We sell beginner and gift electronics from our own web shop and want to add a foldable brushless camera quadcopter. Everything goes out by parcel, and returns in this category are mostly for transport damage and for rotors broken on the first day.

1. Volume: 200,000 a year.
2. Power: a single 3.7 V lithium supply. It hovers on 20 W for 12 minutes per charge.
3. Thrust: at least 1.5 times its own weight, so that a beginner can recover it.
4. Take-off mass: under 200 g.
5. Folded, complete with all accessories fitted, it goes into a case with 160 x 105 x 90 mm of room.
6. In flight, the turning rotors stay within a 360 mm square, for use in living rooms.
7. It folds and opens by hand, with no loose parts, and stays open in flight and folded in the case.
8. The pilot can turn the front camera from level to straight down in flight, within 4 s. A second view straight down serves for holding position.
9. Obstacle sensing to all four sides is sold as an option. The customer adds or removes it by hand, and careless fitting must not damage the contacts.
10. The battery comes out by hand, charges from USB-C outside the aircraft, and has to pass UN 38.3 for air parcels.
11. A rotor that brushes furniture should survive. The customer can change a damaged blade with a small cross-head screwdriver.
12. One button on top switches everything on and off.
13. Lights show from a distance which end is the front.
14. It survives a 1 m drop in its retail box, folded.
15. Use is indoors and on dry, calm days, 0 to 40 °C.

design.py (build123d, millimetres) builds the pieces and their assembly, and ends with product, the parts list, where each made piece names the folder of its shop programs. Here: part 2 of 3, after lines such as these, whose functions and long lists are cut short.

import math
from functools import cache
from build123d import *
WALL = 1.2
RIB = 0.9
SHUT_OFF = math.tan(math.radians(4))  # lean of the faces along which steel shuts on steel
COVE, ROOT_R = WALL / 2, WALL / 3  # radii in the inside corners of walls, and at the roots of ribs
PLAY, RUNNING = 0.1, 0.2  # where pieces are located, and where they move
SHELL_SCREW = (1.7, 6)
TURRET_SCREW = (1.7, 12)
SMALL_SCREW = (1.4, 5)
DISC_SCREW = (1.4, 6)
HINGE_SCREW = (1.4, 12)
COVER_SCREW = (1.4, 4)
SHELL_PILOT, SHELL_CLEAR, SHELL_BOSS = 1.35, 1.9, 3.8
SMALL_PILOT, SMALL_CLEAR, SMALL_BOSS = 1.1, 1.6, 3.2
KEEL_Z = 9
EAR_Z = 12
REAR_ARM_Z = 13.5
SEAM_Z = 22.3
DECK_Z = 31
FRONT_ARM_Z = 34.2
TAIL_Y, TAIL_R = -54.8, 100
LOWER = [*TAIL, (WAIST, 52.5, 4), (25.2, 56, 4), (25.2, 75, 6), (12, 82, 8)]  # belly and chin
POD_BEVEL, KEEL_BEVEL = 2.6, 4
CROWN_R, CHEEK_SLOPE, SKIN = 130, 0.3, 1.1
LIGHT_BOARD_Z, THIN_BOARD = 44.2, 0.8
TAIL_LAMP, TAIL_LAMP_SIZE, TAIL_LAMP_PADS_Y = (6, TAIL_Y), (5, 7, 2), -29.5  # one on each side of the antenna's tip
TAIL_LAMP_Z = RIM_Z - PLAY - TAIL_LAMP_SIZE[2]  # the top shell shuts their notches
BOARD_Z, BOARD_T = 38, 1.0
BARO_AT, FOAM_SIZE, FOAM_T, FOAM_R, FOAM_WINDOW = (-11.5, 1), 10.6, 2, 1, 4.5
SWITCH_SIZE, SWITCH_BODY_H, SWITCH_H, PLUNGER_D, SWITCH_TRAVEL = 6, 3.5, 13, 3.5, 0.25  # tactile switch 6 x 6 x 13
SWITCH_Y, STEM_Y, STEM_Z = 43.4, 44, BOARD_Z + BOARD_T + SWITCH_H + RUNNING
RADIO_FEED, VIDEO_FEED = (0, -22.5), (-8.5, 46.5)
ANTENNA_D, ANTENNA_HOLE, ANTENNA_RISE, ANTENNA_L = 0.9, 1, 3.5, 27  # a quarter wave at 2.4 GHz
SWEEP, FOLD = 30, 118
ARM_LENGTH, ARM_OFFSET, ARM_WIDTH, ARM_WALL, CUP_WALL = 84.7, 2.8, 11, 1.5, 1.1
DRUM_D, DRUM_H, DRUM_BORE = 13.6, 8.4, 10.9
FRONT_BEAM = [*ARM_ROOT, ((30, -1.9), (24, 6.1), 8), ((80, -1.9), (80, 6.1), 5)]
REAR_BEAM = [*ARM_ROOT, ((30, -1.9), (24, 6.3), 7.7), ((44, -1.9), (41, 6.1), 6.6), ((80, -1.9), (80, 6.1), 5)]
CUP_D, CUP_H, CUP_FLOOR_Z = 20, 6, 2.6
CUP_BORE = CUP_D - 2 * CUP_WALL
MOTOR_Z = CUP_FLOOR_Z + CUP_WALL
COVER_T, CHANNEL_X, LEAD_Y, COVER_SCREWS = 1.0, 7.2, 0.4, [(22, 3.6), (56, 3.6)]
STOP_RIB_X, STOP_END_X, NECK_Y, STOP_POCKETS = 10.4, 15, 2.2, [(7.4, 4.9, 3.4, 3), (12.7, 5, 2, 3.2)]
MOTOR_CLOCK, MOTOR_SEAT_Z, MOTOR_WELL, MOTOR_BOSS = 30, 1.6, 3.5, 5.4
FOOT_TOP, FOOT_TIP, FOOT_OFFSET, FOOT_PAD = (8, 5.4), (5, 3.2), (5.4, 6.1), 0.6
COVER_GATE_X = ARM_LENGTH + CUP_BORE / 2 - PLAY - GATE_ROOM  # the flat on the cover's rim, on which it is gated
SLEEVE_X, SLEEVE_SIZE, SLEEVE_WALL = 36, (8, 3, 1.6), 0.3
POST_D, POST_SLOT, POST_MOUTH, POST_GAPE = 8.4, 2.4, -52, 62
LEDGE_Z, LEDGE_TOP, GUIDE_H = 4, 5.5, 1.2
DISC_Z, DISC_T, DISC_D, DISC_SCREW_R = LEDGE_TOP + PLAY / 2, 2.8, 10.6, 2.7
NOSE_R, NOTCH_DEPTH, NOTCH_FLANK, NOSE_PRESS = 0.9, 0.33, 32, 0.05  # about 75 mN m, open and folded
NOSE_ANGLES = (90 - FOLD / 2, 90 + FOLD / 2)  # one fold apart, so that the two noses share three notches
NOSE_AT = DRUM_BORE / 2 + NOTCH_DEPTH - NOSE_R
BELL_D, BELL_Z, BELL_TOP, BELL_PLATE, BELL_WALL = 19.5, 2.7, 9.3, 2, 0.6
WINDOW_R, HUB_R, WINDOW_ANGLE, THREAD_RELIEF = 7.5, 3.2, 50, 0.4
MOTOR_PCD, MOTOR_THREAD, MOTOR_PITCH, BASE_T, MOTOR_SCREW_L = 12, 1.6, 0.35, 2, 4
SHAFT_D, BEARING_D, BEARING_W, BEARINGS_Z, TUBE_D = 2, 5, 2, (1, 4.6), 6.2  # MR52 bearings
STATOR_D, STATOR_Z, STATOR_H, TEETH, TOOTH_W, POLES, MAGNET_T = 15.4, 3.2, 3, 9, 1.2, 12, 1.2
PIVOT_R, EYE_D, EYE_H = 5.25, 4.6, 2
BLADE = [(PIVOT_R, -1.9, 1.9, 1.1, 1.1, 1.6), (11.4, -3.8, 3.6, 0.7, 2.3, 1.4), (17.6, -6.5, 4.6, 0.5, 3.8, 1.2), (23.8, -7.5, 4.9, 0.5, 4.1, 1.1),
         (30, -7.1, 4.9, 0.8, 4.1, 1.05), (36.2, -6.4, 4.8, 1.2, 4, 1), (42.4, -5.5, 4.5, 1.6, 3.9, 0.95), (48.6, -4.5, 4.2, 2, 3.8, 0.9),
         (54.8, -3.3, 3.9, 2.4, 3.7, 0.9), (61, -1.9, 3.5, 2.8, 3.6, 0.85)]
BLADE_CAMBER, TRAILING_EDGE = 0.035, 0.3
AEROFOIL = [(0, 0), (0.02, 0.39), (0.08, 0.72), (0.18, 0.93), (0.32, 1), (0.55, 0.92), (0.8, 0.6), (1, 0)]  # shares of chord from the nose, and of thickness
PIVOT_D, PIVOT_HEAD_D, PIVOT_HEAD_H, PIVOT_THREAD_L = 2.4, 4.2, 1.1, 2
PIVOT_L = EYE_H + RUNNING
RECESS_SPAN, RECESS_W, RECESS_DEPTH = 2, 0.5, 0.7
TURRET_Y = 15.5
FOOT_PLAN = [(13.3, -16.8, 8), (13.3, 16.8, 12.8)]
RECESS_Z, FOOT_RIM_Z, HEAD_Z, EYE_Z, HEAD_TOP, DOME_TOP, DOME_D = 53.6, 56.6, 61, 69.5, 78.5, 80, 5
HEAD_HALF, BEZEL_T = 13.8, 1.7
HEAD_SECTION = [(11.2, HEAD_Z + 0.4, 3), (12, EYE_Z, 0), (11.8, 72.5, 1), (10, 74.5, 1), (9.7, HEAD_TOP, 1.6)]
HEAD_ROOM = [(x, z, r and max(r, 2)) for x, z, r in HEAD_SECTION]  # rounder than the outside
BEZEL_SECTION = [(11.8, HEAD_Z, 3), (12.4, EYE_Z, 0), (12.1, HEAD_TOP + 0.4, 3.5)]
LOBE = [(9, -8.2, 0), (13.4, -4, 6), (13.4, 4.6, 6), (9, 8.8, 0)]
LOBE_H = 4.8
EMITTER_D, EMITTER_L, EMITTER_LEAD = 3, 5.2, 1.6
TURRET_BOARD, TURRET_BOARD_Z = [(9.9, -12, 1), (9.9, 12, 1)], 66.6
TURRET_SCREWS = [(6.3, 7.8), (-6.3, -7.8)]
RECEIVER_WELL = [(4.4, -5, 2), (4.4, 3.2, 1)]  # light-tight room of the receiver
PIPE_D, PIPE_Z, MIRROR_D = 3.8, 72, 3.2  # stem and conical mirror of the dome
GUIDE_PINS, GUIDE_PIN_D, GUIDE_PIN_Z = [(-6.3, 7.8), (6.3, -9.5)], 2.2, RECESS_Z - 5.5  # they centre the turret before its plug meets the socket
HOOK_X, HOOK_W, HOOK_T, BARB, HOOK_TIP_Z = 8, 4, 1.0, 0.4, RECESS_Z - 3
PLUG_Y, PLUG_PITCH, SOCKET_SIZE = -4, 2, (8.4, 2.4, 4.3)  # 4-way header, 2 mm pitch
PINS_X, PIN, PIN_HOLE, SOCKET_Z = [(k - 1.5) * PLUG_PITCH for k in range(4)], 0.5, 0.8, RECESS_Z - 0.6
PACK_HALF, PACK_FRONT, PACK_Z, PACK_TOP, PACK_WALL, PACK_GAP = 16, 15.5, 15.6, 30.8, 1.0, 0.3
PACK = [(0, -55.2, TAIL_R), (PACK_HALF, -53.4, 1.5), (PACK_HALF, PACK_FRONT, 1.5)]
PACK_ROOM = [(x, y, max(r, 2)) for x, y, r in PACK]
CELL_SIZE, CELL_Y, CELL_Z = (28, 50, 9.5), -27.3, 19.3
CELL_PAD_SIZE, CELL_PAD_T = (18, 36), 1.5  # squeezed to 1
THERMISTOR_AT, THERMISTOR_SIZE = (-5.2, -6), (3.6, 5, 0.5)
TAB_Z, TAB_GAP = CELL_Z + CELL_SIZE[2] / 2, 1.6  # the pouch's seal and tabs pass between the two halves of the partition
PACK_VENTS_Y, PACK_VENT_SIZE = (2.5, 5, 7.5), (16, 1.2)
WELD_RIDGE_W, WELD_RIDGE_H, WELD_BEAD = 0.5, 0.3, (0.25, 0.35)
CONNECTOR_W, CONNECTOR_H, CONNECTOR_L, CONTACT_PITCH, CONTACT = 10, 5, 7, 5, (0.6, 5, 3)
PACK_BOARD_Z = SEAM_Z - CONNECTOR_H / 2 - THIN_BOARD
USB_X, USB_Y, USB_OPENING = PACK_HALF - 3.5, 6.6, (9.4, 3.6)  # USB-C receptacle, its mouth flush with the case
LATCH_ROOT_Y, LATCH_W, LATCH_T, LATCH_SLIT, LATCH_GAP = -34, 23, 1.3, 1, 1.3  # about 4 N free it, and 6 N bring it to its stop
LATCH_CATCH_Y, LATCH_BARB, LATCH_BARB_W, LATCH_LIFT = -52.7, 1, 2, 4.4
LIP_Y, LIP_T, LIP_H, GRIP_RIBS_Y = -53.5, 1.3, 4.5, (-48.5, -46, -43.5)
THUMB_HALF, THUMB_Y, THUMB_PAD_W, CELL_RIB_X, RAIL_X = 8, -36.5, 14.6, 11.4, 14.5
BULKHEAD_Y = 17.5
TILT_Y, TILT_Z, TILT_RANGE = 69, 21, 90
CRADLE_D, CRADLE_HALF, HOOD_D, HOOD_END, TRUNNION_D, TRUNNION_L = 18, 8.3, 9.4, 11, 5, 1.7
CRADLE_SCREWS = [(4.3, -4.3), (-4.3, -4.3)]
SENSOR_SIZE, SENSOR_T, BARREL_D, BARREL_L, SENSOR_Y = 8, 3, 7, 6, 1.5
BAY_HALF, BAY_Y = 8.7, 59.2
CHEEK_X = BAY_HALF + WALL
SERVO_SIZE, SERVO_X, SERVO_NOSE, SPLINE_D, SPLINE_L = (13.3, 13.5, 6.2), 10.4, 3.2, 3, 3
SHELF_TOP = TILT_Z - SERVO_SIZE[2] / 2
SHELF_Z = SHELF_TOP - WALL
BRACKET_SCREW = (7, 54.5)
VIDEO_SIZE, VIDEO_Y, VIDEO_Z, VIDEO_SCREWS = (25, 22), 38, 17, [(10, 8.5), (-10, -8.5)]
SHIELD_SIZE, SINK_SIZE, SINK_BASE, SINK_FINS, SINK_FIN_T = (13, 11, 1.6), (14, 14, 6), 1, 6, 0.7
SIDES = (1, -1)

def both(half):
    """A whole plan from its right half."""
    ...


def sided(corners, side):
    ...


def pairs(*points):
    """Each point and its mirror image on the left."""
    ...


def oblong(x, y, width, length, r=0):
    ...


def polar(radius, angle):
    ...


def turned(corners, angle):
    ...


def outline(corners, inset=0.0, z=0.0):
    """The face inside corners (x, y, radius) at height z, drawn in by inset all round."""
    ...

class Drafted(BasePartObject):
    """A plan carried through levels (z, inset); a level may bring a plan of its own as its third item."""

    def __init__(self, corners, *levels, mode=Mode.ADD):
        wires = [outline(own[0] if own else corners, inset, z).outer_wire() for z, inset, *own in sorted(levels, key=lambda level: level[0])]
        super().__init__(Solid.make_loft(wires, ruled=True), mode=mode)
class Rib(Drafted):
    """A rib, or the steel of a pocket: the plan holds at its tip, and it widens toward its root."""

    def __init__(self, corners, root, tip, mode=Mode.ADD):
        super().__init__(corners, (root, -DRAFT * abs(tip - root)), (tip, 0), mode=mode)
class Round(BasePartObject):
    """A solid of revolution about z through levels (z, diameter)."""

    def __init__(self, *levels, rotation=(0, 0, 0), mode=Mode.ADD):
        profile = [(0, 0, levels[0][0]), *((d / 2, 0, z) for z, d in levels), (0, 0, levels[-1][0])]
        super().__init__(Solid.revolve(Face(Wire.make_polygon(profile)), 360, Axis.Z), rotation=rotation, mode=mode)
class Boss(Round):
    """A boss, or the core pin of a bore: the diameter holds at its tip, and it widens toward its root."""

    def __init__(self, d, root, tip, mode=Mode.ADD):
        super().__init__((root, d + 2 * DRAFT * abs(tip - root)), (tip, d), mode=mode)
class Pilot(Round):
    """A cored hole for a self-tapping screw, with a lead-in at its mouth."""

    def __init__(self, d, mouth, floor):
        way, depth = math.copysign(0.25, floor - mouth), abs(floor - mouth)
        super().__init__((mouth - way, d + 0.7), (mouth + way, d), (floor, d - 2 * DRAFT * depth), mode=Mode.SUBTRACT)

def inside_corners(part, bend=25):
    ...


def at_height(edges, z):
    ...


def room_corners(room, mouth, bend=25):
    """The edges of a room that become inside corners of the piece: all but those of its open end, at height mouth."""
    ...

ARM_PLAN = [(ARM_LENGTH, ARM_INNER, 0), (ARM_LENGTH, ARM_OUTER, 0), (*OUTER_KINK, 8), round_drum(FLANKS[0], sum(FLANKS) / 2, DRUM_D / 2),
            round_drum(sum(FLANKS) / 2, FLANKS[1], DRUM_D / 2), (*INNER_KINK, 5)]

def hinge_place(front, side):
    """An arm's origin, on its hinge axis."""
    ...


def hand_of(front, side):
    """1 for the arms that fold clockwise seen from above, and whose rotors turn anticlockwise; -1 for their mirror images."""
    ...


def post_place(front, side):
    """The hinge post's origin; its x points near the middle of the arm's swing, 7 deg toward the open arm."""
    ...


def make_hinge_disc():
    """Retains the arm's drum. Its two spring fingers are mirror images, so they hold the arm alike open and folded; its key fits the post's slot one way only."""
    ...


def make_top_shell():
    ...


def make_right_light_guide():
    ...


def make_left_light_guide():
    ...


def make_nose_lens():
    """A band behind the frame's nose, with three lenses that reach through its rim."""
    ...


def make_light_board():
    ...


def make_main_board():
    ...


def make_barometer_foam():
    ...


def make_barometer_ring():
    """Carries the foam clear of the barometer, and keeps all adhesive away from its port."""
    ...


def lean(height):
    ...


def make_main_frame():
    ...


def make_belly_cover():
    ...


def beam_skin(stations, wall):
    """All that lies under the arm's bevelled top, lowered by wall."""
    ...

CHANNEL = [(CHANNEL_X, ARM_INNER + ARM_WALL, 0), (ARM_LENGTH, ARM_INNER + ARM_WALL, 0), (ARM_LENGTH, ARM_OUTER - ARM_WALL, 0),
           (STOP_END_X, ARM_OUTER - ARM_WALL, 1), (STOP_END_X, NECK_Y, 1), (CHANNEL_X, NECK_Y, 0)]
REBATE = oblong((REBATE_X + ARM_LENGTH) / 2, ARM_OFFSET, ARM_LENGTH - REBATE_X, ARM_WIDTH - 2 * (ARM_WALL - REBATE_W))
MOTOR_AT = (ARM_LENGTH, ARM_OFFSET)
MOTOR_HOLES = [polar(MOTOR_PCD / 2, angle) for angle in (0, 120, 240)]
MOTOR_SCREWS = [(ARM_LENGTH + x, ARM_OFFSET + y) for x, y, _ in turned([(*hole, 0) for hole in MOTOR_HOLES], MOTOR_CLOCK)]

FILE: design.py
@cache
def arm(front, hand):
    """An arm that folds clockwise; hand is -1 if it is to be mirrored, which the disc is not."""
    beam = FRONT_BEAM if front else REAR_BEAM
    apex, flank = NOSE_AT + NOSE_R / polar(1, NOTCH_FLANK)[0] - NOSE_PRESS, polar(2.4, NOTCH_FLANK)
    notch = [(apex - flank[1], -flank[0], 0), (apex, 0, NOSE_R - 0.1), (apex - flank[1], flank[0], 0)]
    with BuildPart() as body:
        Drafted(ARM_PLAN, (0, 0), (DRUM_H + 1, lean(DRUM_H + 1)))
        add(beam_skin(beam, 0), mode=Mode.INTERSECT)
        with Locations(MOTOR_AT):
            Round((0, CUP_D), (CUP_H, CUP_D - 0.2))
        with BuildPart():  # blend from the beam up to the cup
            with Locations(MOTOR_AT):
                Round((CUP_H - 1.6, CUP_D + 5.4), (CUP_H - 0.1, CUP_D - 0.4))
            Rib(oblong(ARM_LENGTH - CUP_D / 2, ARM_OFFSET - 0.6, 8, ARM_WIDTH - 3.2), 0, CUP_H, mode=Mode.INTERSECT)
        # Wire channel, open to the drum and to the cup, and the pockets that core out the stop's box
        with BuildPart(mode=Mode.SUBTRACT):
            Drafted(CHANNEL, (-1, -lean(1)), (DRUM_H, lean(DRUM_H)))
            for pocket in STOP_POCKETS:
                Rib(oblong(*pocket, 0.8), -1, DRUM_H - 2 * ARM_WALL)
            add(beam_skin(beam, ARM_WALL), mode=Mode.INTERSECT)
            Rib(oblong(ARM_LENGTH, ARM_OFFSET, CUP_D + 2, CUP_D), DRUM_H + 1, CUP_FLOOR_Z, mode=Mode.SUBTRACT)
            Rib(oblong(CHANNEL_X - 2, LEAD_Y - 0.2, 4.2, 3.6), -1, LEDGE_Z - 0.2)
            with Locations(MOTOR_AT):
                Boss(CUP_BORE, -1, CUP_FLOOR_Z)
            with Locations(*COVER_SCREWS):
                Boss(SMALL_BOSS, DRUM_H, COVER_T, mode=Mode.SUBTRACT)
            Rib(oblong(STOP_RIB_X, LEAD_Y, WALL, 5), DRUM_H, LEDGE_Z, mode=Mode.SUBTRACT)
        Rib(REBATE, -1, COVER_T, mode=Mode.SUBTRACT)
        with Locations(*COVER_SCREWS):
            Pilot(SMALL_PILOT, COVER_T, COVER_SCREW[1] + 0.5)
        # Drum: guide bore, ledge, disc bore and the V notches for open and folded
        ledge = POST_D + RUNNING
        Round((-1, DRUM_BORE + 0.6), (0, DRUM_BORE + 0.6), (0.3, DRUM_BORE + 0.08), (LEDGE_Z, DRUM_BORE), (LEDGE_Z, ledge), (LEDGE_TOP, ledge),
              (LEDGE_TOP, DRUM_BORE - 0.06), (DRUM_H + 1, DRUM_BORE + 0.04), mode=Mode.SUBTRACT)
        for angle in sorted({hand * nose + fold for nose in NOSE_ANGLES for fold in (0, FOLD)}):
            Rib(turned(notch, POST_MOUTH + angle), DRUM_H + 1, LEDGE_TOP, mode=Mode.SUBTRACT)
        # Motor seat, with screw holes and lead hole
        with Locations(MOTOR_AT):
            Boss(CUP_BORE, CUP_H + 1, MOTOR_Z, mode=Mode.SUBTRACT)
        with BuildSketch(Plane.XY.offset(CUP_FLOOR_Z - 0.01)):
            with Locations(*MOTOR_SCREWS):
                Circle(MOTOR_THREAD / 2 + PLAY)
            with Locations((ARM_LENGTH - 5.7, LEAD_Y)):
                RectangleRounded(4, 3.2, 1)
        extrude(amount=CUP_WALL + 0.02, mode=Mode.SUBTRACT)
    return body.part


def make_front_right_arm():
    return arm(True, 1)


def make_front_left_arm():
    return mirror(arm(True, -1), Plane.XZ)


def make_rear_left_arm():
    return arm(False, 1)


def make_rear_right_arm():
    return mirror(arm(False, -1), Plane.XZ)


def foot_plan(share):
    """The foot's section, from its top (0) to its tip (1)."""
    (length, width), offset = ([a + (b - a) * share for a, b in zip(FOOT_TOP, FOOT_TIP)], FOOT_OFFSET[0] + (FOOT_OFFSET[1] - FOOT_OFFSET[0]) * share)
    return oblong(ARM_LENGTH, ARM_OFFSET + offset, length, width, 0.45 * width)


@cache
def arm_cover(height):
    """Shuts the wire channel and the cup, and carries a hollow foot down to the floor; the motor's screws clamp it to the cup."""
    hollow = 0.6
    with BuildPart() as cover:
        with BuildSketch():
            add(outline(CHANNEL, PLAY))
            add(outline(REBATE, PLAY / 2))
            with Locations(MOTOR_AT):
                Circle(CUP_BORE / 2 - PLAY)
        extrude(amount=COVER_T, dir=(0, 0, 1))
        with BuildPart(), Locations(MOTOR_AT):
            Round((-FOOT_PAD, CUP_BORE - 0.7), (0, CUP_BORE - 2 * PLAY))
            Drafted(oblong(0, CUP_D / 2, CUP_D, CUP_D - 2), (-FOOT_PAD, FOOT_PAD), (0, 0), mode=Mode.INTERSECT)
        Rib(oblong(COVER_GATE_X + 1, ARM_OFFSET, 2, CUP_D), -FOOT_PAD, COVER_T, mode=Mode.SUBTRACT)
        # Foot with its collar, and the three bosses, which all bear on the cup's floor
        Drafted(foot_plan(1), (-height, 0.6), (0.6 - height, 0), (0, 0, foot_plan(0)), (CUP_FLOOR_Z, 0.05, foot_plan(0)))
        Rib(oblong(ARM_LENGTH, ARM_OFFSET - 0.5, WALL, 8), COVER_T - 0.5, CUP_FLOOR_Z)
        with Locations(*MOTOR_SCREWS):
            Boss(MOTOR_BOSS, COVER_T - 0.5, CUP_FLOOR_Z)
            Boss(MOTOR_WELL, -FOOT_PAD - 0.1, MOTOR_SEAT_Z, mode=Mode.SUBTRACT)
            Round((MOTOR_SEAT_Z, MOTOR_THREAD + 2 * PLAY), (CUP_FLOOR_Z, MOTOR_THREAD + 2 * PLAY), mode=Mode.SUBTRACT)
        Drafted(foot_plan(hollow), (-hollow * height, WALL), (0, WALL, foot_plan(0)), (CUP_FLOOR_Z + 0.1, WALL - 0.05, foot_plan(0)), mode=Mode.SUBTRACT)
        with Locations(*COVER_SCREWS):
            Round((-0.1, 2 * COVER_SCREW[0] + 0.1), (0.6, SMALL_CLEAR - PLAY), (COVER_T + 0.1, SMALL_CLEAR - PLAY), mode=Mode.SUBTRACT)
    return cover.part


def make_front_right_cover():
    return arm_cover(FRONT_ARM_Z)


def make_front_left_cover():
    return mirror(arm_cover(FRONT_ARM_Z), Plane.XZ)


def make_rear_left_cover():
    return arm_cover(REAR_ARM_Z)


def make_rear_right_cover():
    return mirror(arm_cover(REAR_ARM_Z), Plane.XZ)


# Blades, about their pivot

def blade_curve(row, skin):
    """Points along a section from leading to trailing edge: on the camber line (0), the upper face (1) or the lower (-1)."""
    radius, trail, lead, trail_z, lead_z, thickness = row
    camber = BLADE_CAMBER * (lead - trail) * min((radius - PIVOT_R) / 12, 1)
    points = []
    for t, swell in AEROFOIL:
        half = (swell * (thickness - t * TRAILING_EDGE) + t * TRAILING_EDGE) / 2
        points.append(Vector(radius - PIVOT_R, lead + (trail - lead) * t, lead_z + (trail_z - lead_z) * t + 4 * camber * t * (1 - t) + skin * half))
    return points


@cache
def make_anticlockwise_blade():
    """Each section is one curve from the thin tail, round the nose and back."""
    steps = [math.sqrt(t) for t, _ in AEROFOIL]
    sections = []
    for row in BLADE:
        points = [*blade_curve(row, 1)[:0:-1], *blade_curve(row, -1)]
        skin = Edge.make_spline(points, parameters=[*(-step for step in steps[:0:-1]), *steps])
        sections.append(Face(Wire([skin, Edge.make_line(points[-1], points[0])])))
    with BuildPart() as blade:
        loft(sections)
        Round((RUNNING / 2, EYE_D), (EYE_H + RUNNING / 2, EYE_D))
        Hole(PIVOT_D / 2 + PLAY)
    return blade.part


def make_clockwise_blade():
    return mirror(make_anticlockwise_blade(), Plane.XZ)


def cross(span, width):
    """The outline of a cross recess."""
    return [corner[:2] for angle in (0, 90, 180, 270) for corner in turned([(span / 2, -width / 2, 0), (span / 2, width / 2, 0), (width / 2, width / 2, 0)], angle)]


PIVOT_PROFILE = [(-PIVOT_THREAD_L, MOTOR_THREAD), (0, MOTOR_THREAD), (0, PIVOT_D), (PIVOT_L, PIVOT_D), (PIVOT_L, PIVOT_HEAD_D),
                 (PIVOT_L + PIVOT_HEAD_H - 0.3, PIVOT_HEAD_D), (PIVOT_L + PIVOT_HEAD_H, PIVOT_HEAD_D - 0.8)]


def make_blade_screw():
    """M1.6 shoulder screw; the shoulder bottoms on the bell at z = 0."""
    with BuildPart() as screw:
        Round(*PIVOT_PROFILE)
        with BuildSketch(Plane.XY.offset(PIVOT_L + PIVOT_HEAD_H)):
            Polygon(*cross(RECESS_SPAN, RECESS_W), align=None)
        extrude(amount=-RECESS_DEPTH, mode=Mode.SUBTRACT)
    return screw.part


# Motor (bought)

def ring(outer, bore, z0, z1):
    with BuildPart() as part:
        Round((z0, outer), (z1, outer))
        Hole(bore / 2)
    return part.part


def make_motor_base():
    with BuildPart() as base:
        with BuildSketch():
            Circle(TUBE_D / 2 + 0.8)
            with PolarLocations(MOTOR_PCD / 4, 3):
                SlotCenterToCenter(MOTOR_PCD / 2, 3.4)
            with Locations(*MOTOR_HOLES):
                Circle(MOTOR_THREAD / 2, mode=Mode.SUBTRACT)
        extrude(amount=BASE_T)
        Round((0, TUBE_D), (BEARINGS_Z[1] + BEARING_W, TUBE_D))
        step, rest = BEARINGS_Z[0] + BEARING_W, BEARING_D - 0.8
        Round((0, BEARING_D), (step, BEARING_D), (step, rest), (BEARINGS_Z[1], rest), (BEARINGS_Z[1], BEARING_D), (BELL_TOP, BEARING_D), mode=Mode.SUBTRACT)
    return base.part


def make_motor_stator():
    with BuildPart() as stator:
        with BuildSketch(Plane.XY.offset(STATOR_Z)):
            Circle(STATOR_D / 2)
            Circle(STATOR_D / 2 - 0.6, mode=Mode.SUBTRACT)
            with PolarLocations(STATOR_D / 2, TEETH, 180 / TEETH):
                Rectangle(3, 1.2, mode=Mode.SUBTRACT)
            with PolarLocations(STATOR_D / 4, TEETH):
                Rectangle(STATOR_D / 2 - 0.6, TOOTH_W)
            Circle(TUBE_D / 2 + 0.7)
            Circle(TUBE_D / 2, mode=Mode.SUBTRACT)
        extrude(amount=STATOR_H)
    return stator.part


def make_motor_winding():
    """Nine coils, joined by the cross-overs under the stator."""
    middle = STATOR_Z + STATOR_H / 2
    with BuildPart(mode=Mode.PRIVATE) as coil:
        for radius, width in ((TUBE_D / 2 + 0.8, 2.4), (STATOR_D / 2 - 0.9, 3.6)):
            with BuildSketch(Plane.YZ.offset(radius)), Locations((0, middle)):
                RectangleRounded(width, STATOR_H + 1.5, 1.1)
        loft()
        with Locations((0, 0, middle)):
            Box(STATOR_D, TOOTH_W, STATOR_H, mode=Mode.SUBTRACT)
    with BuildPart() as winding:
        add(ring(TUBE_D + 2.6, TUBE_D + 1.2, STATOR_Z - 0.9, STATOR_Z - 0.4))
        with PolarLocations(0, TEETH):
            add(coil.part)
    return winding.part


def make_motor_bell():
    with BuildPart() as bell:
        Round((BELL_Z, BELL_D), (BELL_TOP, BELL_D))
        fillet(bell.edges().group_by(Axis.Z)[-1], 0.6)
        Round((BELL_Z, BELL_D - 2 * BELL_WALL), (BELL_TOP - BELL_PLATE, BELL_D - 2 * BELL_WALL), mode=Mode.SUBTRACT)
        with BuildSketch(Plane.XY.offset(BELL_TOP)) as windows:
            with PolarLocations(0, 4, 45):
                Polygon((0, 0), polar(BELL_D, -WINDOW_ANGLE / 2), polar(BELL_D, WINDOW_ANGLE / 2), align=None)
            Circle(HUB_R, mode=Mode.SUBTRACT)
            Circle(WINDOW_R, mode=Mode.INTERSECT)
            fillet(windows.vertices(), 0.8)
            with Locations(*pairs((PIVOT_R, 0))):
                Circle(MOTOR_THREAD / 2)
            Circle(SHAFT_D / 2 + 0.25)
        extrude(amount=-BELL_PLATE, mode=Mode.SUBTRACT)
        with Locations(*pairs((PIVOT_R, 0))):
            Round((BELL_TOP - THREAD_RELIEF, MOTOR_THREAD + PLAY), (BELL_TOP, MOTOR_THREAD + PLAY), mode=Mode.SUBTRACT)
    return bell.part


def make_motor_magnets():
    """Twelve magnets in their comb."""
    outer = BELL_D - 2 * BELL_WALL
    with BuildPart() as magnets:
        add(ring(outer, outer - 2 * MAGNET_T, STATOR_Z - 0.2, STATOR_Z + STATOR_H + 0.8))
        with Locations((0, 0, STATOR_Z + STATOR_H / 2 - 0.3)), PolarLocations(outer / 2, POLES):
            Box(4, 0.8, STATOR_H + 1, mode=Mode.SUBTRACT)
    return magnets.part


def make_motor_shaft():
    shoulder = BEARINGS_Z[1] + BEARING_W
    with BuildPart() as shaft:
        Round((0.2, SHAFT_D), (shoulder, SHAFT_D), (shoulder, SHAFT_D + 0.5), (BELL_TOP, SHAFT_D + 0.5))
    return shaft.part


def make_motor_bearing():
    return ring(BEARING_D, SHAFT_D, 0, BEARING_W)


def make_motor_collar():
    return ring(SHAFT_D + 1, SHAFT_D, 0.2, BEARINGS_Z[0])


# Turret, about its centre in plan

def across_hooks(profile):
    """A profile (x, z) on both sides, as wide as the hooks, which taper toward their tips."""
    flank = [(HOOK_W / 2 - PLAY + SHUT_OFF * (z - HOOK_TIP_Z), z) for z in (HOOK_TIP_Z - 1, HEAD_Z + 1)]
    with BuildPart(mode=Mode.PRIVATE) as pair:
        with BuildSketch(Plane.XZ):
            Polygon(*profile, align=None)
            mirror(about=Plane.YZ)
        extrude(amount=HOOK_W, both=True)
        with BuildSketch(Plane.YZ):
            Polygon(*flank, *((-y, z) for y, z in reversed(flank)), align=None)
        extrude(amount=2 * HOOK_X, both=True, mode=Mode.INTERSECT)
    return pair.part


def hook_windows(inner, low):
    """The way from above to each barb, from x = inner outward and down to low; its sides lean, for the steel shuts along them."""
    outer = [(HOOK_X + HOOK_T + SHUT_OFF * (z - HOOK_TIP_Z), z) for z in (low, HEAD_Z + 0.5)]
    return across_hooks([*outer, *((inner, z) for _, z in reversed(outer))])


@cache
def make_turret_foot():
    floor, plate = RECESS_Z - SKIN, HEAD_Z - SKIN
    hook = [(HOOK_X - HOOK_T - 0.3, plate), (HOOK_X - PLAY, plate), (HOOK_X, floor + 0.07), (HOOK_X + PLAY + BARB, floor - 0.3),
            (HOOK_X + PLAY + BARB, floor - 0.7), (HOOK_X - 0.3, HOOK_TIP_Z), (HOOK_X - HOOK_T + 0.05, HOOK_TIP_Z)]
    with BuildPart() as foot:
        Drafted(both(FOOT_PLAN), (RECESS_Z, 0), (FOOT_RIM_Z, 0.1), (FOOT_RIM_Z + 0.3, 1.6), (HEAD_Z, 2))
        Drafted(both(FOOT_PLAN), (RECESS_Z - 1, 1.1), (FOOT_RIM_Z - SKIN, 1.2), (FOOT_RIM_Z - 0.8, 2.7), (plate, 3.1), mode=Mode.SUBTRACT)
        # Snap hooks, each under a window; their sloped backs let go at a pull of about 10 N
        add(hook_windows(HOOK_X - PLAY, plate), mode=Mode.SUBTRACT)
        add(across_hooks(hook))
        with Locations(*GUIDE_PINS):
            Round((GUIDE_PIN_Z, 0.9), (GUIDE_PIN_Z + 1.2, GUIDE_PIN_D - 0.06), (plate + 0.5, GUIDE_PIN_D + 0.16))
        with BuildSketch(Plane.XY.offset(plate)):
            with Locations(*TURRET_SCREWS):
                Circle(SHELL_CLEAR / 2)
            with Locations((0, PLUG_Y)):
                Rectangle(SOCKET_SIZE[0], SOCKET_SIZE[1])
        extrude(amount=SKIN, mode=Mode.SUBTRACT)
    return foot.part


def head_slab(section, inset, y0, y1):
    """A length of the head between y0 and y1, its ends drafted from the split."""
    with BuildPart(mode=Mode.PRIVATE) as slab:
        extrude(Plane.XZ * outline(both(section), inset), amount=2 * HEAD_HALF, both=True)
        Drafted(oblong(0, (y0 + y1) / 2, 40, y1 - y0), (EYE_Z - 11, lean(11)), (EYE_Z, 0), (EYE_Z + 11, lean(11)), mode=Mode.INTERSECT)
    return slab.part


def head_half(keep):
    """The hollow head above or below the lamps' axes."""
    seam = Plane.XY.offset(EYE_Z)
    with BuildPart() as head:
        add(head_slab(HEAD_SECTION, 0, 1 - HEAD_HALF, HEAD_HALF - 1))
        for side in SIDES:
            add(head_slab(BEZEL_SECTION, 0, side * (HEAD_HALF - BEZEL_T / 2) - BEZEL_T / 2, side * (HEAD_HALF - BEZEL_T / 2) + BEZEL_T / 2))
            Drafted(sided(LOBE, side), (EYE_Z - LOBE_H, 0.3), (EYE_Z, 0), (EYE_Z + LOBE_H, 0.3))
        with Locations((0, 0, EYE_Z)), PolarLocations(0, 2):
            Round((12.5, 6), (13.7, 5.6), (14, 4.6), rotation=(0, 90, 0))
        for side in SIDES:
            Drafted(sided(LOBE, side), (EYE_Z - LOBE_H + SKIN, SKIN + 0.25), (EYE_Z, SKIN), (EYE_Z + LOBE_H - SKIN, SKIN + 0.25), mode=Mode.SUBTRACT)
        with Locations((0, 0, EYE_Z)), PolarLocations(0, 4):
            Round((10, EMITTER_D + PLAY), (HEAD_HALF + 1, EMITTER_D + PLAY), rotation=(0, 90, 0), mode=Mode.SUBTRACT)
        split(bisect_by=seam, keep=keep)
        with BuildPart(mode=Mode.SUBTRACT) as room:
            add(head_slab(HEAD_ROOM, SKIN, WALL - HEAD_HALF, HEAD_HALF - WALL))
            split(bisect_by=seam, keep=keep)
            fillet(room_corners(room.part, EYE_Z), COVE)
    return head.part


@cache
def make_turret_base():
    with BuildPart() as base:
        add(head_half(Keep.BOTTOM))
        with Locations(*TURRET_SCREWS):
            Boss(SHELL_BOSS + 0.2, HEAD_Z, TURRET_BOARD_Z)
            Round((HEAD_Z, SHELL_CLEAR + 0.6), (HEAD_Z + 0.3, SHELL_CLEAR), (HEAD_Z + 1, SHELL_CLEAR), (TURRET_BOARD_Z, SHELL_CLEAR + 0.1), mode=Mode.SUBTRACT)
        with Locations((0, PLUG_Y, HEAD_Z + 1)):
            Box(SOCKET_SIZE[0], SOCKET_SIZE[1], 2, mode=Mode.SUBTRACT)
    return base.part


@cache
def make_turret_cap():
    board_top = TURRET_BOARD_Z + THIN_BOARD
    with BuildPart() as cap:
        add(head_half(Keep.TOP))
        with Locations(*TURRET_SCREWS):
            Boss(SHELL_BOSS, HEAD_TOP - 0.5, board_top)
        # The well stands on the board and shuts the lamps' stray light out: only the dome leads into it
        Drafted(both(RECEIVER_WELL), (board_top, -1.05), (HEAD_TOP - 0.5, -1.17))
        Rib(both(RECEIVER_WELL), board_top - 1, HEAD_TOP - SKIN, mode=Mode.SUBTRACT)
        fillet(at_height(inside_corners(cap.part), HEAD_TOP - SKIN), ROOT_R)
        with Locations(*TURRET_SCREWS):
            Pilot(SHELL_PILOT, board_top, HEAD_TOP - 1.5)
        with Locations(*pairs((8, HEAD_HALF - WALL - 0.7), (8, WALL + 0.7 - HEAD_HALF))):  # locating ribs
            Drafted(oblong(0, 0, 1, 1.3), (EYE_Z - 1.4, 0.1), (EYE_Z - 1, 0), (HEAD_TOP - 0.7, -0.1))
        Round((HEAD_TOP - 2, PIPE_D + PLAY), (HEAD_TOP - 0.3, PIPE_D + PLAY), (HEAD_TOP + 0.1, PIPE_D + PLAY + 0.5), mode=Mode.SUBTRACT)
    return cap.part

@cache
def make_turret_dome():
    """Takes echoes from all round; the cone in its top turns them down its stem, by total reflection, to the receiver."""
    with BuildPart() as dome:
        Round((HEAD_TOP, DOME_D), (DOME_TOP, DOME_D - 0.06))
        fillet(dome.edges().group_by(Axis.Z)[-1], 0.6)
        Round((PIPE_Z, PIPE_D - 0.7), (PIPE_Z + 0.3, PIPE_D - 0.14), (HEAD_TOP, PIPE_D))
        Round((DOME_TOP - MIRROR_D / 2 + 0.1, 0.2), (DOME_TOP + 0.1, MIRROR_D + 0.2), mode=Mode.SUBTRACT)
    return dome.part


def make_emitter():
    """3 mm infrared lamp along +x with its tip at the origin; its leads are bent down to the board."""
    drop = EYE_Z - TURRET_BOARD_Z - THIN_BOARD
    with BuildPart() as lamp:
        Round((-EMITTER_L, 3.8), (1 - EMITTER_L, 3.8), (1 - EMITTER_L, EMITTER_D), (0, EMITTER_D), rotation=(0, 90, 0))
        fillet(lamp.edges().group_by(Axis.X)[-1], EMITTER_D / 2 - 0.05)
        with Locations(*((-EMITTER_L, side * 1.27, 0.25) for side in SIDES)):
            Box(EMITTER_LEAD, 0.5, 0.5, align=(Align.MAX, Align.CENTER, Align.MAX))
        with Locations(*((-EMITTER_L - EMITTER_LEAD, side * 1.27, 0.25) for side in SIDES)):
            Box(0.5, 0.5, drop + 0.25, align=(Align.CENTER, Align.CENTER, Align.MAX))
    return lamp.part


def make_turret_plug():
    """The insulator of a stacking pin header that hangs from the turret board; z = 0 is the board's underside."""
    with BuildPart() as plug:
        with BuildSketch():
            Rectangle(len(PINS_X) * PLUG_PITCH, PLUG_PITCH)
            with Locations(*((x, 0) for x in PINS_X)):
                Rectangle(PIN, PIN, mode=Mode.SUBTRACT)
        extrude(amount=HEAD_Z - 1 - TURRET_BOARD_Z)
    return plug.part


def make_turret_pin():
    with BuildPart() as pin:
        with Locations((0, 0, THIN_BOARD + 0.5)):
            Box(PIN, PIN, TURRET_BOARD_Z + THIN_BOARD - RECESS_Z, align=(Align.CENTER, Align.CENTER, Align.MAX))
    return pin.part


def make_turret_socket():
    with BuildPart() as socket:
        Box(*SOCKET_SIZE, align=(Align.CENTER, Align.CENTER, Align.MIN))
        with Locations(*((x, 0) for x in PINS_X)):
            Box(2 * PIN, 2 * PIN, SOCKET_SIZE[2], align=(Align.CENTER, Align.CENTER, Align.MIN), mode=Mode.SUBTRACT)
    return socket.part


def make_turret_contact():
    with BuildPart() as contact:
        Box(2 * PIN + 0.03, 2 * PIN + 0.03, SOCKET_SIZE[2] - 0.5, align=(Align.CENTER, Align.CENTER, Align.MIN))
        with Locations((0, 0, 0.8)):
            Box(PIN, PIN, SOCKET_SIZE[2], align=(Align.CENTER, Align.CENTER, Align.MIN), mode=Mode.SUBTRACT)
    return contact.part


# Battery

def case_openings():
    """For the connector at the front and the charging socket at the side; both lie across the weld line."""
    with BuildPart(mode=Mode.PRIVATE) as openings:
        with Locations((0, PACK_FRONT, SEAM_Z)):
            Box(CONNECTOR_W + PLAY, 2.4, CONNECTOR_H + PLAY)
        with Locations((PACK_HALF, USB_Y, PACK_BOARD_Z + THIN_BOARD + USB_OPENING[1] / 2 - 0.2)):
            Box(2.4, *USB_OPENING)
    return openings.part


def case_room(z):
    """The room in the half of the case whose outer face lies at z."""
    way, draft = math.copysign(1, z - SEAM_Z), lean(abs(z - SEAM_Z))
    return Drafted(both(PACK_ROOM), (SEAM_Z - way, PACK_WALL - lean(1)), (z - way * PACK_WALL, PACK_WALL + draft), mode=Mode.PRIVATE)


def case_half(z, room):
    """An open tray round that room, from the weld line to its outer face at z."""
    way, draft = math.copysign(1, z - SEAM_Z), lean(abs(z - SEAM_Z))
    with BuildPart(mode=Mode.PRIVATE) as tray:
        Drafted(both(PACK), (SEAM_Z, 0), (z - way * 0.6, draft), (z, draft + 0.6))
        add(room, mode=Mode.SUBTRACT)
        add(case_openings(), mode=Mode.SUBTRACT)
        with BuildSketch(Plane.XY.offset(z)), Locations(*((0, y) for y in PACK_VENTS_Y)):  # vents under and over the board
            SlotOverall(*PACK_VENT_SIZE)
        extrude(amount=-way * PACK_WALL, mode=Mode.SUBTRACT)
    return tray.part


CELL_END = CELL_Y + CELL_SIZE[1] / 2
PARTITION_Y = CELL_END + PLAY + PACK_WALL / 2
BOARD_RESTS = pairs((13.4, 0.6), (13.4, 12.8))
# The lid's ribs hold the board down: over the rests on the left, and inboard of the charging socket's solder tabs on the right
BOARD_HOLDS = [*((x, y) for x, y in BOARD_RESTS if x < 0), (6.9, 0.6), (6.9, 12.2)]


def tailward(width, z0, z1, grow):
    """A bar from the latch's root out past the tail, drafted for the slide that forms it; grow is 1 if it widens on the way, and -1 if it narrows."""
    length = 50
    wires = []
    for y, more in ((LATCH_ROOT_Y, 0), (LATCH_ROOT_Y - length, grow * lean(length))):
        x, high = width / 2 + more, z1 + more
        wires.append(Wire.make_polygon([(-x, y, z0), (x, y, z0), (x, y, high), (-x, y, high)]))
    return Solid.make_loft(wires, ruled=True)


def latch_pocket(z):
    """The room round the latch's tongue, from z up to the cell's floor, which is also the tongue's stop."""
    return tailward(LATCH_W + 2 * LATCH_SLIT, z, PACK_Z + LATCH_T + LATCH_GAP, 1)


@cache
def make_battery_tray():
    floor = PACK_Z + PACK_WALL
    with BuildPart() as room:
        add(case_room(PACK_Z))
        # Raised floor over the latch, so that the cell's room is shut, and the ribs that carry the cell
        Rib(oblong(0, LATCH_ROOT_Y + PACK_WALL - 15, LATCH_W + 2 * (LATCH_SLIT + PACK_WALL) + 0.2, 30), floor - 0.5, CELL_Z, mode=Mode.SUBTRACT)
        for side in SIDES:
            Rib(oblong(side * CELL_RIB_X, (LATCH_ROOT_Y + PARTITION_Y) / 2, RIB, PARTITION_Y - LATCH_ROOT_Y), floor - 0.5, CELL_Z, mode=Mode.SUBTRACT)
        # Partition, which takes the cell's whole end in a crash, with a notch for the thermistor's leads
        Rib(oblong(0, PARTITION_Y, 2 * PACK_HALF, PACK_WALL - 0.1), floor - 0.5, SEAM_Z + 1, mode=Mode.SUBTRACT)
        fillet(room_corners(room.part, SEAM_Z + 1), ROOT_R)
    with BuildPart() as tray:
        add(case_half(PACK_Z, room.part))
        Rib(oblong(0, PARTITION_Y, CELL_SIZE[0], PACK_WALL - 0.12), SEAM_Z, TAB_Z - TAB_GAP / 2)
        Rib(oblong(THERMISTOR_AT[0], PARTITION_Y, 2.4, 2), TAB_Z, floor + 0.8, mode=Mode.SUBTRACT)
        with Locations(*BOARD_RESTS):
            Rib(oblong(0, 0, 3.6, RIB), floor - 0.5, PACK_BOARD_Z)
        # Latch tongue: a fingertip lifts it by its ribs, and draws the pack out by its lip
        with BuildPart(mode=Mode.SUBTRACT) as pocket:
            add(latch_pocket(PACK_Z - 1))
            add(tailward(LATCH_W, PACK_Z - 1, PACK_Z + LATCH_T, -1), mode=Mode.SUBTRACT)
            fillet(room_corners(pocket.part, PACK_Z - 1).filter_by(lambda edge: edge.bounding_box().max.Y > TAIL_Y), ROOT_R)
        with BuildPart():
            add(tailward(LATCH_W, PACK_Z, PACK_Z + LATCH_T, -1))
            Drafted(both(PACK), (PACK_Z, PLAY), (SEAM_Z, 0), mode=Mode.INTERSECT)
        with Locations((0, LIP_Y)):
            Rib(oblong(0, 0, THUMB_PAD_W, LIP_T, 0.5), PACK_Z + 0.5, PACK_Z - LIP_H)
        with Locations(*((0, y) for y in GRIP_RIBS_Y)):
            Rib(oblong(0, 0, THUMB_PAD_W - 2, 1, 0.4), PACK_Z + 0.5, PACK_Z - 1)
        with BuildSketch(*(Plane.YZ.offset(side * (LATCH_W / 2 - 0.25 - LATCH_BARB_W / 2)) for side in SIDES)):
            Polygon((LATCH_CATCH_Y, PACK_Z), (LATCH_CATCH_Y, PACK_Z - LATCH_BARB), (LATCH_CATCH_Y + 0.6, PACK_Z - LATCH_BARB), (LATCH_CATCH_Y + 3, PACK_Z), align=None)
        extrude(amount=LATCH_BARB_W / 2, both=True)
    return tray.part


@cache
def plain_lid():
    ceiling = PACK_TOP - PACK_WALL
    with BuildPart() as room:
        add(case_room(PACK_TOP))
        Rib(oblong(0, PARTITION_Y, 2 * PACK_HALF, PACK_WALL - 0.1), ceiling + 0.5, TAB_Z + TAB_GAP / 2, mode=Mode.SUBTRACT)
        fillet(room_corners(room.part, SEAM_Z - 1), ROOT_R)
    with BuildPart() as lid:
        add(case_half(PACK_TOP, room.part))
        with Locations(*BOARD_HOLDS):
            Drafted(oblong(0, 0, 3, RIB), (PACK_BOARD_Z + THIN_BOARD, 0), (ceiling + 0.5, -0.12))
        with Locations(*pairs(*((PACK_HALF - PACK_WALL - 0.48, y) for y in (CELL_Y - 18, CELL_Y + 6)))):  # ribs that locate lid and cell
            Drafted(oblong(0, 0, RIB, 2), (SEAM_Z - 1.2, 0.1), (SEAM_Z - 0.8, 0), (ceiling + 0.5, -0.1))
        with Locations(*pairs((10, PACK_FRONT - PACK_WALL - 0.48)), (0, TAIL_Y + PACK_WALL + 0.73)):
            Drafted(oblong(0, 0, 2, RIB), (SEAM_Z - 1.2, 0.1), (SEAM_Z - 0.8, 0), (ceiling + 0.5, -0.1))
    return lid.part


def moulded_battery_lid():
    """The lid as it leaves the mould, with the ridge on its rim that the ultrasonic weld melts flat."""
    middle, tip_z = PACK_WALL / 2, SEAM_Z - WELD_RIDGE_H
    with BuildPart() as lid:
        Drafted(both(PACK), (tip_z, middle - 0.03), (SEAM_Z, middle - WELD_RIDGE_W / 2))
        Drafted(both(PACK), (tip_z, middle + 0.03), (SEAM_Z, middle + WELD_RIDGE_W / 2), mode=Mode.SUBTRACT)
        add(case_openings(), mode=Mode.SUBTRACT)
        add(plain_lid())
    return lid.part


@cache
def make_battery_lid():
    """As welded: the ridge has run into a bead inside the seam."""
    width, height = WELD_BEAD
    with BuildPart() as lid:
        Drafted(both(PACK), (SEAM_Z, PACK_WALL / 2), (SEAM_Z + height, PACK_WALL / 2))
        Drafted(both(PACK), (SEAM_Z, PACK_WALL + width), (SEAM_Z + height, PACK_WALL + width), mode=Mode.SUBTRACT)
        add(case_openings(), mode=Mode.SUBTRACT)
        add(plain_lid())
    return lid.part


def make_cell():
    with BuildPart() as cell:
        Box(*CELL_SIZE, align=(Align.CENTER, Align.CENTER, Align.MIN))
        fillet(cell.edges().filter_by(Axis.Y), 2)
    return cell.part


def make_cell_pad():
    with BuildPart() as pad:
        with BuildSketch():
            RectangleRounded(*CELL_PAD_SIZE, FOAM_R)
        extrude(amount=CELL_PAD_T)
    return pad.part


def make_cell_thermistor():
    """Film thermistor, stuck under the cell; z = 0 is its sticky face."""
    with BuildPart() as thermistor:
        Box(*THERMISTOR_SIZE, align=(Align.CENTER, Align.CENTER, Align.MAX))
    return thermistor.part


def make_battery_socket():
    """Its mouth lies at y = 0."""
    with BuildPart() as socket:
        Box(CONNECTOR_W, CONNECTOR_L, CONNECTOR_H, align=(Align.CENTER, Align.MAX, Align.CENTER))
        with GridLocations(CONTACT_PITCH, 0, 2, 1):
            Box(CONTACT[0], CONTACT[1] + 0.5, CONTACT[2] + 0.4, align=(Align.CENTER, Align.MAX, Align.CENTER), mode=Mode.SUBTRACT)
        with BuildSketch(Plane.XZ), GridLocations(CONTACT_PITCH, 0, 2, 1):  # funnels
            Rectangle(CONTACT[0] + 1, CONTACT[2] + 1.4)
        extrude(amount=0.8, taper=32, mode=Mode.SUBTRACT)
    return socket.part


PLUG_L = 2 * (BULKHEAD_Y - PACK_FRONT)


def make_battery_plug():
    """Two blades in a body whose groove sits in the bulkhead; its face lies at y = 0."""
    with BuildPart() as plug:
        Box(CONNECTOR_W, PLUG_L, CONNECTOR_H, align=(Align.CENTER, Align.MIN, Align.CENTER))
        with Locations((0, 0.65), (0, PLUG_L - 0.65)):
            Box(CONNECTOR_W + 3, 1.3, CONNECTOR_H + 2)
        with Locations((0, -CONTACT[1])), GridLocations(CONTACT_PITCH, 0, 2, 1):
            Box(CONTACT[0], CONTACT[1] + PLUG_L + 2, CONTACT[2], align=(Align.CENTER, Align.MIN, Align.CENTER))
    return plug.part


# Cameras

def cradle_openings():
    """The lens bore, and the slot for the flat cable opposite."""
    with BuildPart(mode=Mode.PRIVATE) as openings:
        Round((4, BARREL_D + PLAY), (HOOD_END + 1, BARREL_D + PLAY), rotation=(-90, 0, 0))
        with Locations((0, -CRADLE_D / 2)):
            Box(1.2, 3, 5.6)
    return openings.part


def cradle_half():
    """A cup along z with its trunnion; the lens looks along +y, and z = 0 is the split."""
    room = CRADLE_D - 2 * SKIN
    with BuildPart(mode=Mode.PRIVATE) as cup:
        Round((0, CRADLE_D), (CRADLE_HALF - 0.8, CRADLE_D - 0.2), (CRADLE_HALF, CRADLE_D - 1.8), (CRADLE_HALF, TRUNNION_D),
              (CRADLE_HALF + TRUNNION_L - 0.3, TRUNNION_D), (CRADLE_HALF + TRUNNION_L, TRUNNION_D - 0.6))
        Round((0, HOOD_D + 0.6), (HOOD_END - 0.3, HOOD_D), (HOOD_END, HOOD_D - 1), rotation=(-90, 0, 0))
        split(bisect_by=Plane.XY)
        Round((-1, room), (CRADLE_HALF - SKIN - 0.6, room - 0.2), (CRADLE_HALF - SKIN, room - 1.4), mode=Mode.SUBTRACT)
        add(cradle_openings(), mode=Mode.SUBTRACT)
        # Seat for the camera's sensor block
        with Locations(*pairs((SENSOR_SIZE / 2 - 1, SENSOR_Y + SENSOR_T / 2))):
            Rib(oblong(0, 0, 1, SENSOR_T + 2.4), CRADLE_HALF - 0.9, SENSOR_SIZE / 2 - 1.2)
            Rib(oblong(0, 0, 2, SENSOR_T + PLAY / 2), 0, SENSOR_SIZE / 2, mode=Mode.SUBTRACT)
    return cup.part


@cache
def make_driven_cradle():
    with BuildPart() as half:
        add(cradle_half())
        with Locations(*CRADLE_SCREWS):
            Boss(SMALL_BOSS + 1.2, CRADLE_HALF - 0.9, 0)
            Pilot(SMALL_PILOT, 0, CRADLE_HALF - 1.5)
        Boss(TRUNNION_D, CRADLE_HALF - 0.5, CRADLE_HALF - 2.4)
        with BuildSketch(Plane.XY.offset(CRADLE_HALF + TRUNNION_L)):
            add(spline_section())
        extrude(amount=-SPLINE_L + 0.1, mode=Mode.SUBTRACT)
    return half.part


@cache
def make_idle_cradle():
    with BuildPart() as half:
        add(cradle_half())
        with Locations(*CRADLE_SCREWS):
            Boss(SMALL_BOSS + 1.6, CRADLE_HALF - 0.9, 0)
            Boss(2.9, CRADLE_HALF + 1, WALL, mode=Mode.SUBTRACT)
            Hole(SMALL_CLEAR / 2)
        Boss(SPLINE_D, CRADLE_HALF + TRUNNION_L + 1, CRADLE_HALF, mode=Mode.SUBTRACT)
    return half.part


def spline_section():
    """The servo's output: round, with two flats."""
    with BuildSketch(mode=Mode.PRIVATE) as section:
        Circle(SPLINE_D / 2)
        Rectangle(SPLINE_D, SPLINE_D - 0.8, mode=Mode.INTERSECT)
    return section.sketch


@cache
def make_camera_bracket():
    """Lines the camera bay: two cheeks with the trunnion slots, a back wall, a lug for two screws and the servo's shelf."""
    low, high = KEEL_Z + WALL + PLAY, DECK_Z - PLAY
    bay = oblong(0, BAY_Y + 15, 2 * BAY_HALF, 30, 1)
    servo = oblong(SERVO_X + SERVO_SIZE[0] / 2, TILT_Y + SERVO_NOSE - SERVO_SIZE[1] / 2, SERVO_SIZE[0] + PLAY, SERVO_SIZE[1] + PLAY)
    with BuildPart() as bracket:
        Drafted(bay, (low, lean(SHELF_Z - low) - WALL - 0.05), (SHELF_Z, -WALL - 0.05), (high, lean(high - SHELF_Z) - WALL - 0.05))
        Drafted(bay, (SHELF_Z, -WALL - 1), (SHELF_TOP, -WALL - 1))  # belt, from which lug and shelf grow
        fillet(inside_corners(bracket.part), COVE)
        Drafted(oblong(0, BRACKET_SCREW[1] + 1, 2 * CHEEK_X, 7, 2), (SHELF_Z, 0), (SHELF_TOP, 0))
        Drafted(oblong(SERVO_X + 3.5, servo[0][1] + SERVO_SIZE[1] / 2, 9, SERVO_SIZE[1] + 2.3), (SHELF_Z, 0), (TILT_Z + 1, 0.06))
        Rib([(max(x, CHEEK_X + 0.3), y, r) for x, y, r in servo], high, SHELF_TOP, mode=Mode.SUBTRACT)
        Drafted(bay, (low - 1, -lean(SHELF_Z - low + 1)), (SHELF_Z, 0), (high + 1, -lean(high - SHELF_Z + 1)), mode=Mode.SUBTRACT)
        Drafted(both(LOWER), (low, KEEL_BEVEL + 0.6), (EAR_Z + 0.7, WALL + 0.3), (SHELF_Z, WALL + 0.25), (high, WALL + 0.42), mode=Mode.INTERSECT)
        with BuildSketch(Plane.YZ):
            with Locations((TILT_Y, TILT_Z)):
                Circle(TRUNNION_D / 2 + PLAY)
            Polygon(*((TILT_Y + side * (TRUNNION_D / 2 + PLAY + grow), z) for side, grow, z in ((-1, 0, TILT_Z), (1, 0, TILT_Z), (1, 0.3, high), (-1, 0.3, high))), align=None)
        extrude(amount=SERVO_X, both=True, mode=Mode.SUBTRACT)
        Rib(oblong(0, BAY_Y, 7, 4), high + 1, TILT_Z - 2, mode=Mode.SUBTRACT)  # way for the flat cable
        with Locations(*pairs(BRACKET_SCREW)):
            Hole(SMALL_CLEAR / 2)
    return bracket.part


def camera(barrel_d, barrel_l):
    """A camera module looking along +z from the back of its sensor block."""
    with BuildPart() as module:
        Box(SENSOR_SIZE, SENSOR_SIZE, SENSOR_T, align=(Align.CENTER, Align.CENTER, Align.MIN))
        Round((SENSOR_T, barrel_d), (SENSOR_T + barrel_l, barrel_d))
        Round((SENSOR_T + barrel_l - 0.6, 2), (SENSOR_T + barrel_l, barrel_d - 2), mode=Mode.SUBTRACT)
    return module.part


def make_servo_case():
    """The output's axis is x, and x = 0 is the face that it leaves."""
    with BuildPart() as case:
        with Locations((0, SERVO_NOSE, 0)):
            Box(*SERVO_SIZE, align=(Align.MIN, Align.MAX, Align.CENTER))
        Round((0, SPLINE_D + 0.06), (2, SPLINE_D + 0.06), rotation=(0, 90, 0), mode=Mode.SUBTRACT)
    return case.part


def make_servo_output():
    with BuildPart() as output:
        Round((-0.3, SPLINE_D), (2, SPLINE_D), rotation=(0, 90, 0))
        extrude(Plane.YZ * spline_section().rotate(Axis.Z, 90), amount=-SPLINE_L)
    return output.part


def make_video_board():
    """Wi-Fi video module: board, shield can and the two camera sockets."""
    with BuildPart() as module:
        with BuildSketch():
            RectangleRounded(*VIDEO_SIZE, 1.5)
            with Locations(*VIDEO_SCREWS):
                Circle(SMALL_CLEAR / 2, mode=Mode.SUBTRACT)
            with Locations((VIDEO_FEED[0], VIDEO_FEED[1] - VIDEO_Y)):
                Circle(ANTENNA_HOLE / 2, mode=Mode.SUBTRACT)
        extrude(amount=THIN_BOARD)
        with Locations((0, -1, THIN_BOARD)):
            Box(*SHIELD_SIZE, align=(Align.CENTER, Align.CENTER, Align.MIN))
        with Locations((0, 8.5, THIN_BOARD), (0, -8.8, THIN_BOARD)):
            Box(9, 3, 1.2, align=(Align.CENTER, Align.CENTER, Align.MIN))
    return module.part


def make_heat_sink():
    """Stuck on the video board's shield; its fins run across, from gills to gills."""
    width, length, height = SINK_SIZE
    with BuildPart() as sink:
        Box(width, length, SINK_BASE, align=(Align.CENTER, Align.CENTER, Align.MIN))
        with GridLocations(0, (length - SINK_FIN_T) / (SINK_FINS - 1), 1, SINK_FINS):
            Box(width, SINK_FIN_T, height, align=(Align.CENTER, Align.CENTER, Align.MIN))
    return sink.part


# Small bought parts

def make_switch_body():
    with BuildPart() as body:
        Box(SWITCH_SIZE, SWITCH_SIZE, SWITCH_BODY_H, align=(Align.CENTER, Align.CENTER, Align.MIN))
        Round((1, PLUNGER_D + 0.06), (SWITCH_BODY_H, PLUNGER_D + 0.06), mode=Mode.SUBTRACT)
    return body.part


def make_switch_plunger():
    with BuildPart() as plunger:
        Round((1 + SWITCH_TRAVEL, PLUNGER_D), (SWITCH_BODY_H + 0.5, PLUNGER_D), (SWITCH_H, PLUNGER_D - 0.4))
    return plunger.part


def make_tail_lamp():
    """Its face lies at y = 0, and z = 0 is its underside."""
    with BuildPart() as lamp:
        Box(*TAIL_LAMP_SIZE, align=(Align.CENTER, Align.MIN, Align.MIN))
    return lamp.part


def make_lead_sleeve():
    """Shrunk on a motor's three leads and glued to the arm's cover, it takes the pull off the winding."""
    length, width, height = SLEEVE_SIZE
    with BuildPart() as sleeve:
        with BuildSketch(Plane.YZ), Locations((0, height / 2)):
            SlotOverall(width, height)
            SlotOverall(width - 2 * SLEEVE_WALL, height - 2 * SLEEVE_WALL, mode=Mode.SUBTRACT)
        extrude(amount=length / 2, both=True)
    return sleeve.part


def make_antenna():
    """Insulated wire, soldered through its board and bent to point at the tail; z = 0 is the board's top."""
    with BuildPart() as wire:
        with BuildLine():
            FilletPolyline((0, 0, -BOARD_T - 0.3), (0, 0, ANTENNA_RISE), (0, -ANTENNA_L, ANTENNA_RISE), radius=2)
        with BuildSketch(Plane.XY.offset(-BOARD_T - 0.3)):
            Circle(ANTENNA_D / 2)
        sweep()
    return wire.part


def recessed(levels, d):
    with BuildPart() as screw:
        Round(*levels)
        with BuildSketch(Plane.XY.offset(levels[-1][0])):
            Polygon(*cross(1.1 * d, 0.25 * d), align=None)
        extrude(amount=-0.35 * d, mode=Mode.SUBTRACT)
    return screw.part


def tapping_screw(d, length):
    return recessed([(-length, 0.2 * d), (0.8 * d - length, d), (0, d), (0, 1.9 * d), (0.48 * d, 1.9 * d), (0.83 * d, 1.3 * d)], d)


def countersunk_screw(d, length):
    return recessed([(-length, 0.2 * d), (0.8 * d - length, d), (-0.47 * d, d), (0, 1.93 * d)], d)


def make_motor_screw():
    """ISO 7045 M1.6."""
    return recessed([(-MOTOR_SCREW_L, MOTOR_THREAD), (0, MOTOR_THREAD), (0, 3.2), (0.6, 3.2), (1.3, 2)], MOTOR_THREAD)


# Places

CORNERS = {"front right": (True, 1), "front left": (True, -1), "rear right": (False, 1), "rear left": (False, -1)}
ROTOR_ANGLES = {"front right": 118.5, "front left": 60, "rear right": 62, "rear left": 118.3}
FLIP = Rot(180, 0, 0)
TURRET = Pos(0, TURRET_Y)
TILT = Pos(0, TILT_Y, TILT_Z)
IDLE_SIDE, DRIVEN_SIDE = TILT * Rot(0, -90, 0), TILT * Rot(0, 90, 0)
BOARD_TOP = BOARD_Z + BOARD_T


def on_arm(corner, x, y, z):
    """A place on an arm, given as on the front right one."""
    return hinge_place(*CORNERS[corner]) * Pos(x, hand_of(*CORNERS[corner]) * y, z)


def motor_place(corner):
    return on_arm(corner, *MOTOR_AT, MOTOR_Z) * Rot(0, 0, hand_of(*CORNERS[corner]) * MOTOR_CLOCK)


def rotor_place(corner):
    return Pos(motor_place(corner).position) * Rot(0, 0, ROTOR_ANGLES[corner])


def pivot_places(corner):
    return [rotor_place(corner) * Rot(0, 0, angle) * Pos(PIVOT_R, 0, BELL_TOP) for angle in (0, 180)]


def disc_place(corner):
    return post_place(*CORNERS[corner]) * Pos(0, 0, DISC_Z)


def at(place):
    return [round(v, 3) for v in place.position]


if __name__ == "__main__":
    shell_screw, small_screw, disc_screw, turret_screw = (tapping_screw(*size) for size in (SHELL_SCREW, SMALL_SCREW, DISC_SCREW, TURRET_SCREW))
    hinge_screw = tapping_screw(*HINGE_SCREW)
    cover_screw, motor_screw, blade_screw, emitter = countersunk_screw(*COVER_SCREW), make_motor_screw(), make_blade_screw(), make_emitter()
    base, stator, winding, bearing = make_motor_base(), make_motor_stator(), make_motor_winding(), make_motor_bearing()
    bell, magnets, shaft, collar = make_motor_bell(), make_motor_magnets(), make_motor_shaft(), make_motor_collar()
    anticlockwise, clockwise = make_anticlockwise_blade(), make_clockwise_blade()

    assembly = Compound(children=[
        Location() * make_belly_cover(),  # Belly cover-1
        Location() * make_main_frame(),  # Main frame-1
        Location() * make_top_shell(),  # Top shell-1
        Location() * make_right_light_guide(),  # Right light guide-1
        Location() * make_left_light_guide(),  # Left light guide-1
        Location() * make_nose_lens(),  # Nose lens-1
        *[Pos(x, y, TAIL_LAMP_Z) * make_tail_lamp() for x, y in pairs(TAIL_LAMP)],  # Tail lamp
        Pos(0, 0, LIGHT_BOARD_Z) * make_light_board(),  # Light board-1
        Pos(0, 0, BOARD_Z) * make_main_board(),  # Main board-1
        Pos(*BARO_AT, BOARD_TOP) * make_barometer_ring(),  # Barometer ring-1
        Pos(*BARO_AT, BOARD_TOP + FOAM_T) * make_barometer_foam(),  # Barometer foam-1
        Pos(0, SWITCH_Y, BOARD_TOP) * make_switch_body(),  # Power switch-1
        Pos(0, SWITCH_Y, BOARD_TOP) * make_switch_plunger(),  # Switch plunger-1
        hinge_place(True, 1) * make_front_right_arm(),  # Front right arm-1
        hinge_place(True, -1) * make_front_left_arm(),  # Front left arm-1
        hinge_place(False, 1) * make_rear_right_arm(),  # Rear right arm-1
        hinge_place(False, -1) * make_rear_left_arm(),  # Rear left arm-1
        hinge_place(True, 1) * make_front_right_cover(),  # Front right cover-1
        hinge_place(True, -1) * make_front_left_cover(),  # Front left cover-1
        hinge_place(False, 1) * make_rear_right_cover(),  # Rear right cover-1
        hinge_place(False, -1) * make_rear_left_cover(),  # Rear left cover-1
        *[disc_place(c) * make_hinge_disc() for c in CORNERS],  # Hinge disc
        *[on_arm(c, SLEEVE_X, LEAD_Y, COVER_T) * make_lead_sleeve() for c in CORNERS],  # Lead sleeve
        *[motor_place(c) * base for c in CORNERS],  # Motor base
        *[motor_place(c) * stator for c in CORNERS],  # Motor stator
        *[motor_place(c) * winding for c in CORNERS],  # Motor winding
        *[motor_place(c) * Pos(0, 0, z) * bearing for c in CORNERS for z in BEARINGS_Z],  # Motor bearing
        *[rotor_place(c) * bell for c in CORNERS],  # Motor bell
        *[rotor_place(c) * magnets for c in CORNERS],  # Motor magnets
        *[rotor_place(c) * shaft for c in CORNERS],  # Motor shaft
        *[rotor_place(c) * collar for c in CORNERS],  # Motor collar
        *[place * anticlockwise for c in ("front right", "rear left") for place in pivot_places(c)],  # Anticlockwise blade
        *[place * clockwise for c in ("front left", "rear right") for place in pivot_places(c)],  # Clockwise blade
        *[place * blade_screw for c in CORNERS for place in pivot_places(c)],  # Blade screw
        TURRET * make_turret_foot(),  # Turret foot-1
        TURRET * make_turret_base(),  # Turret base-1
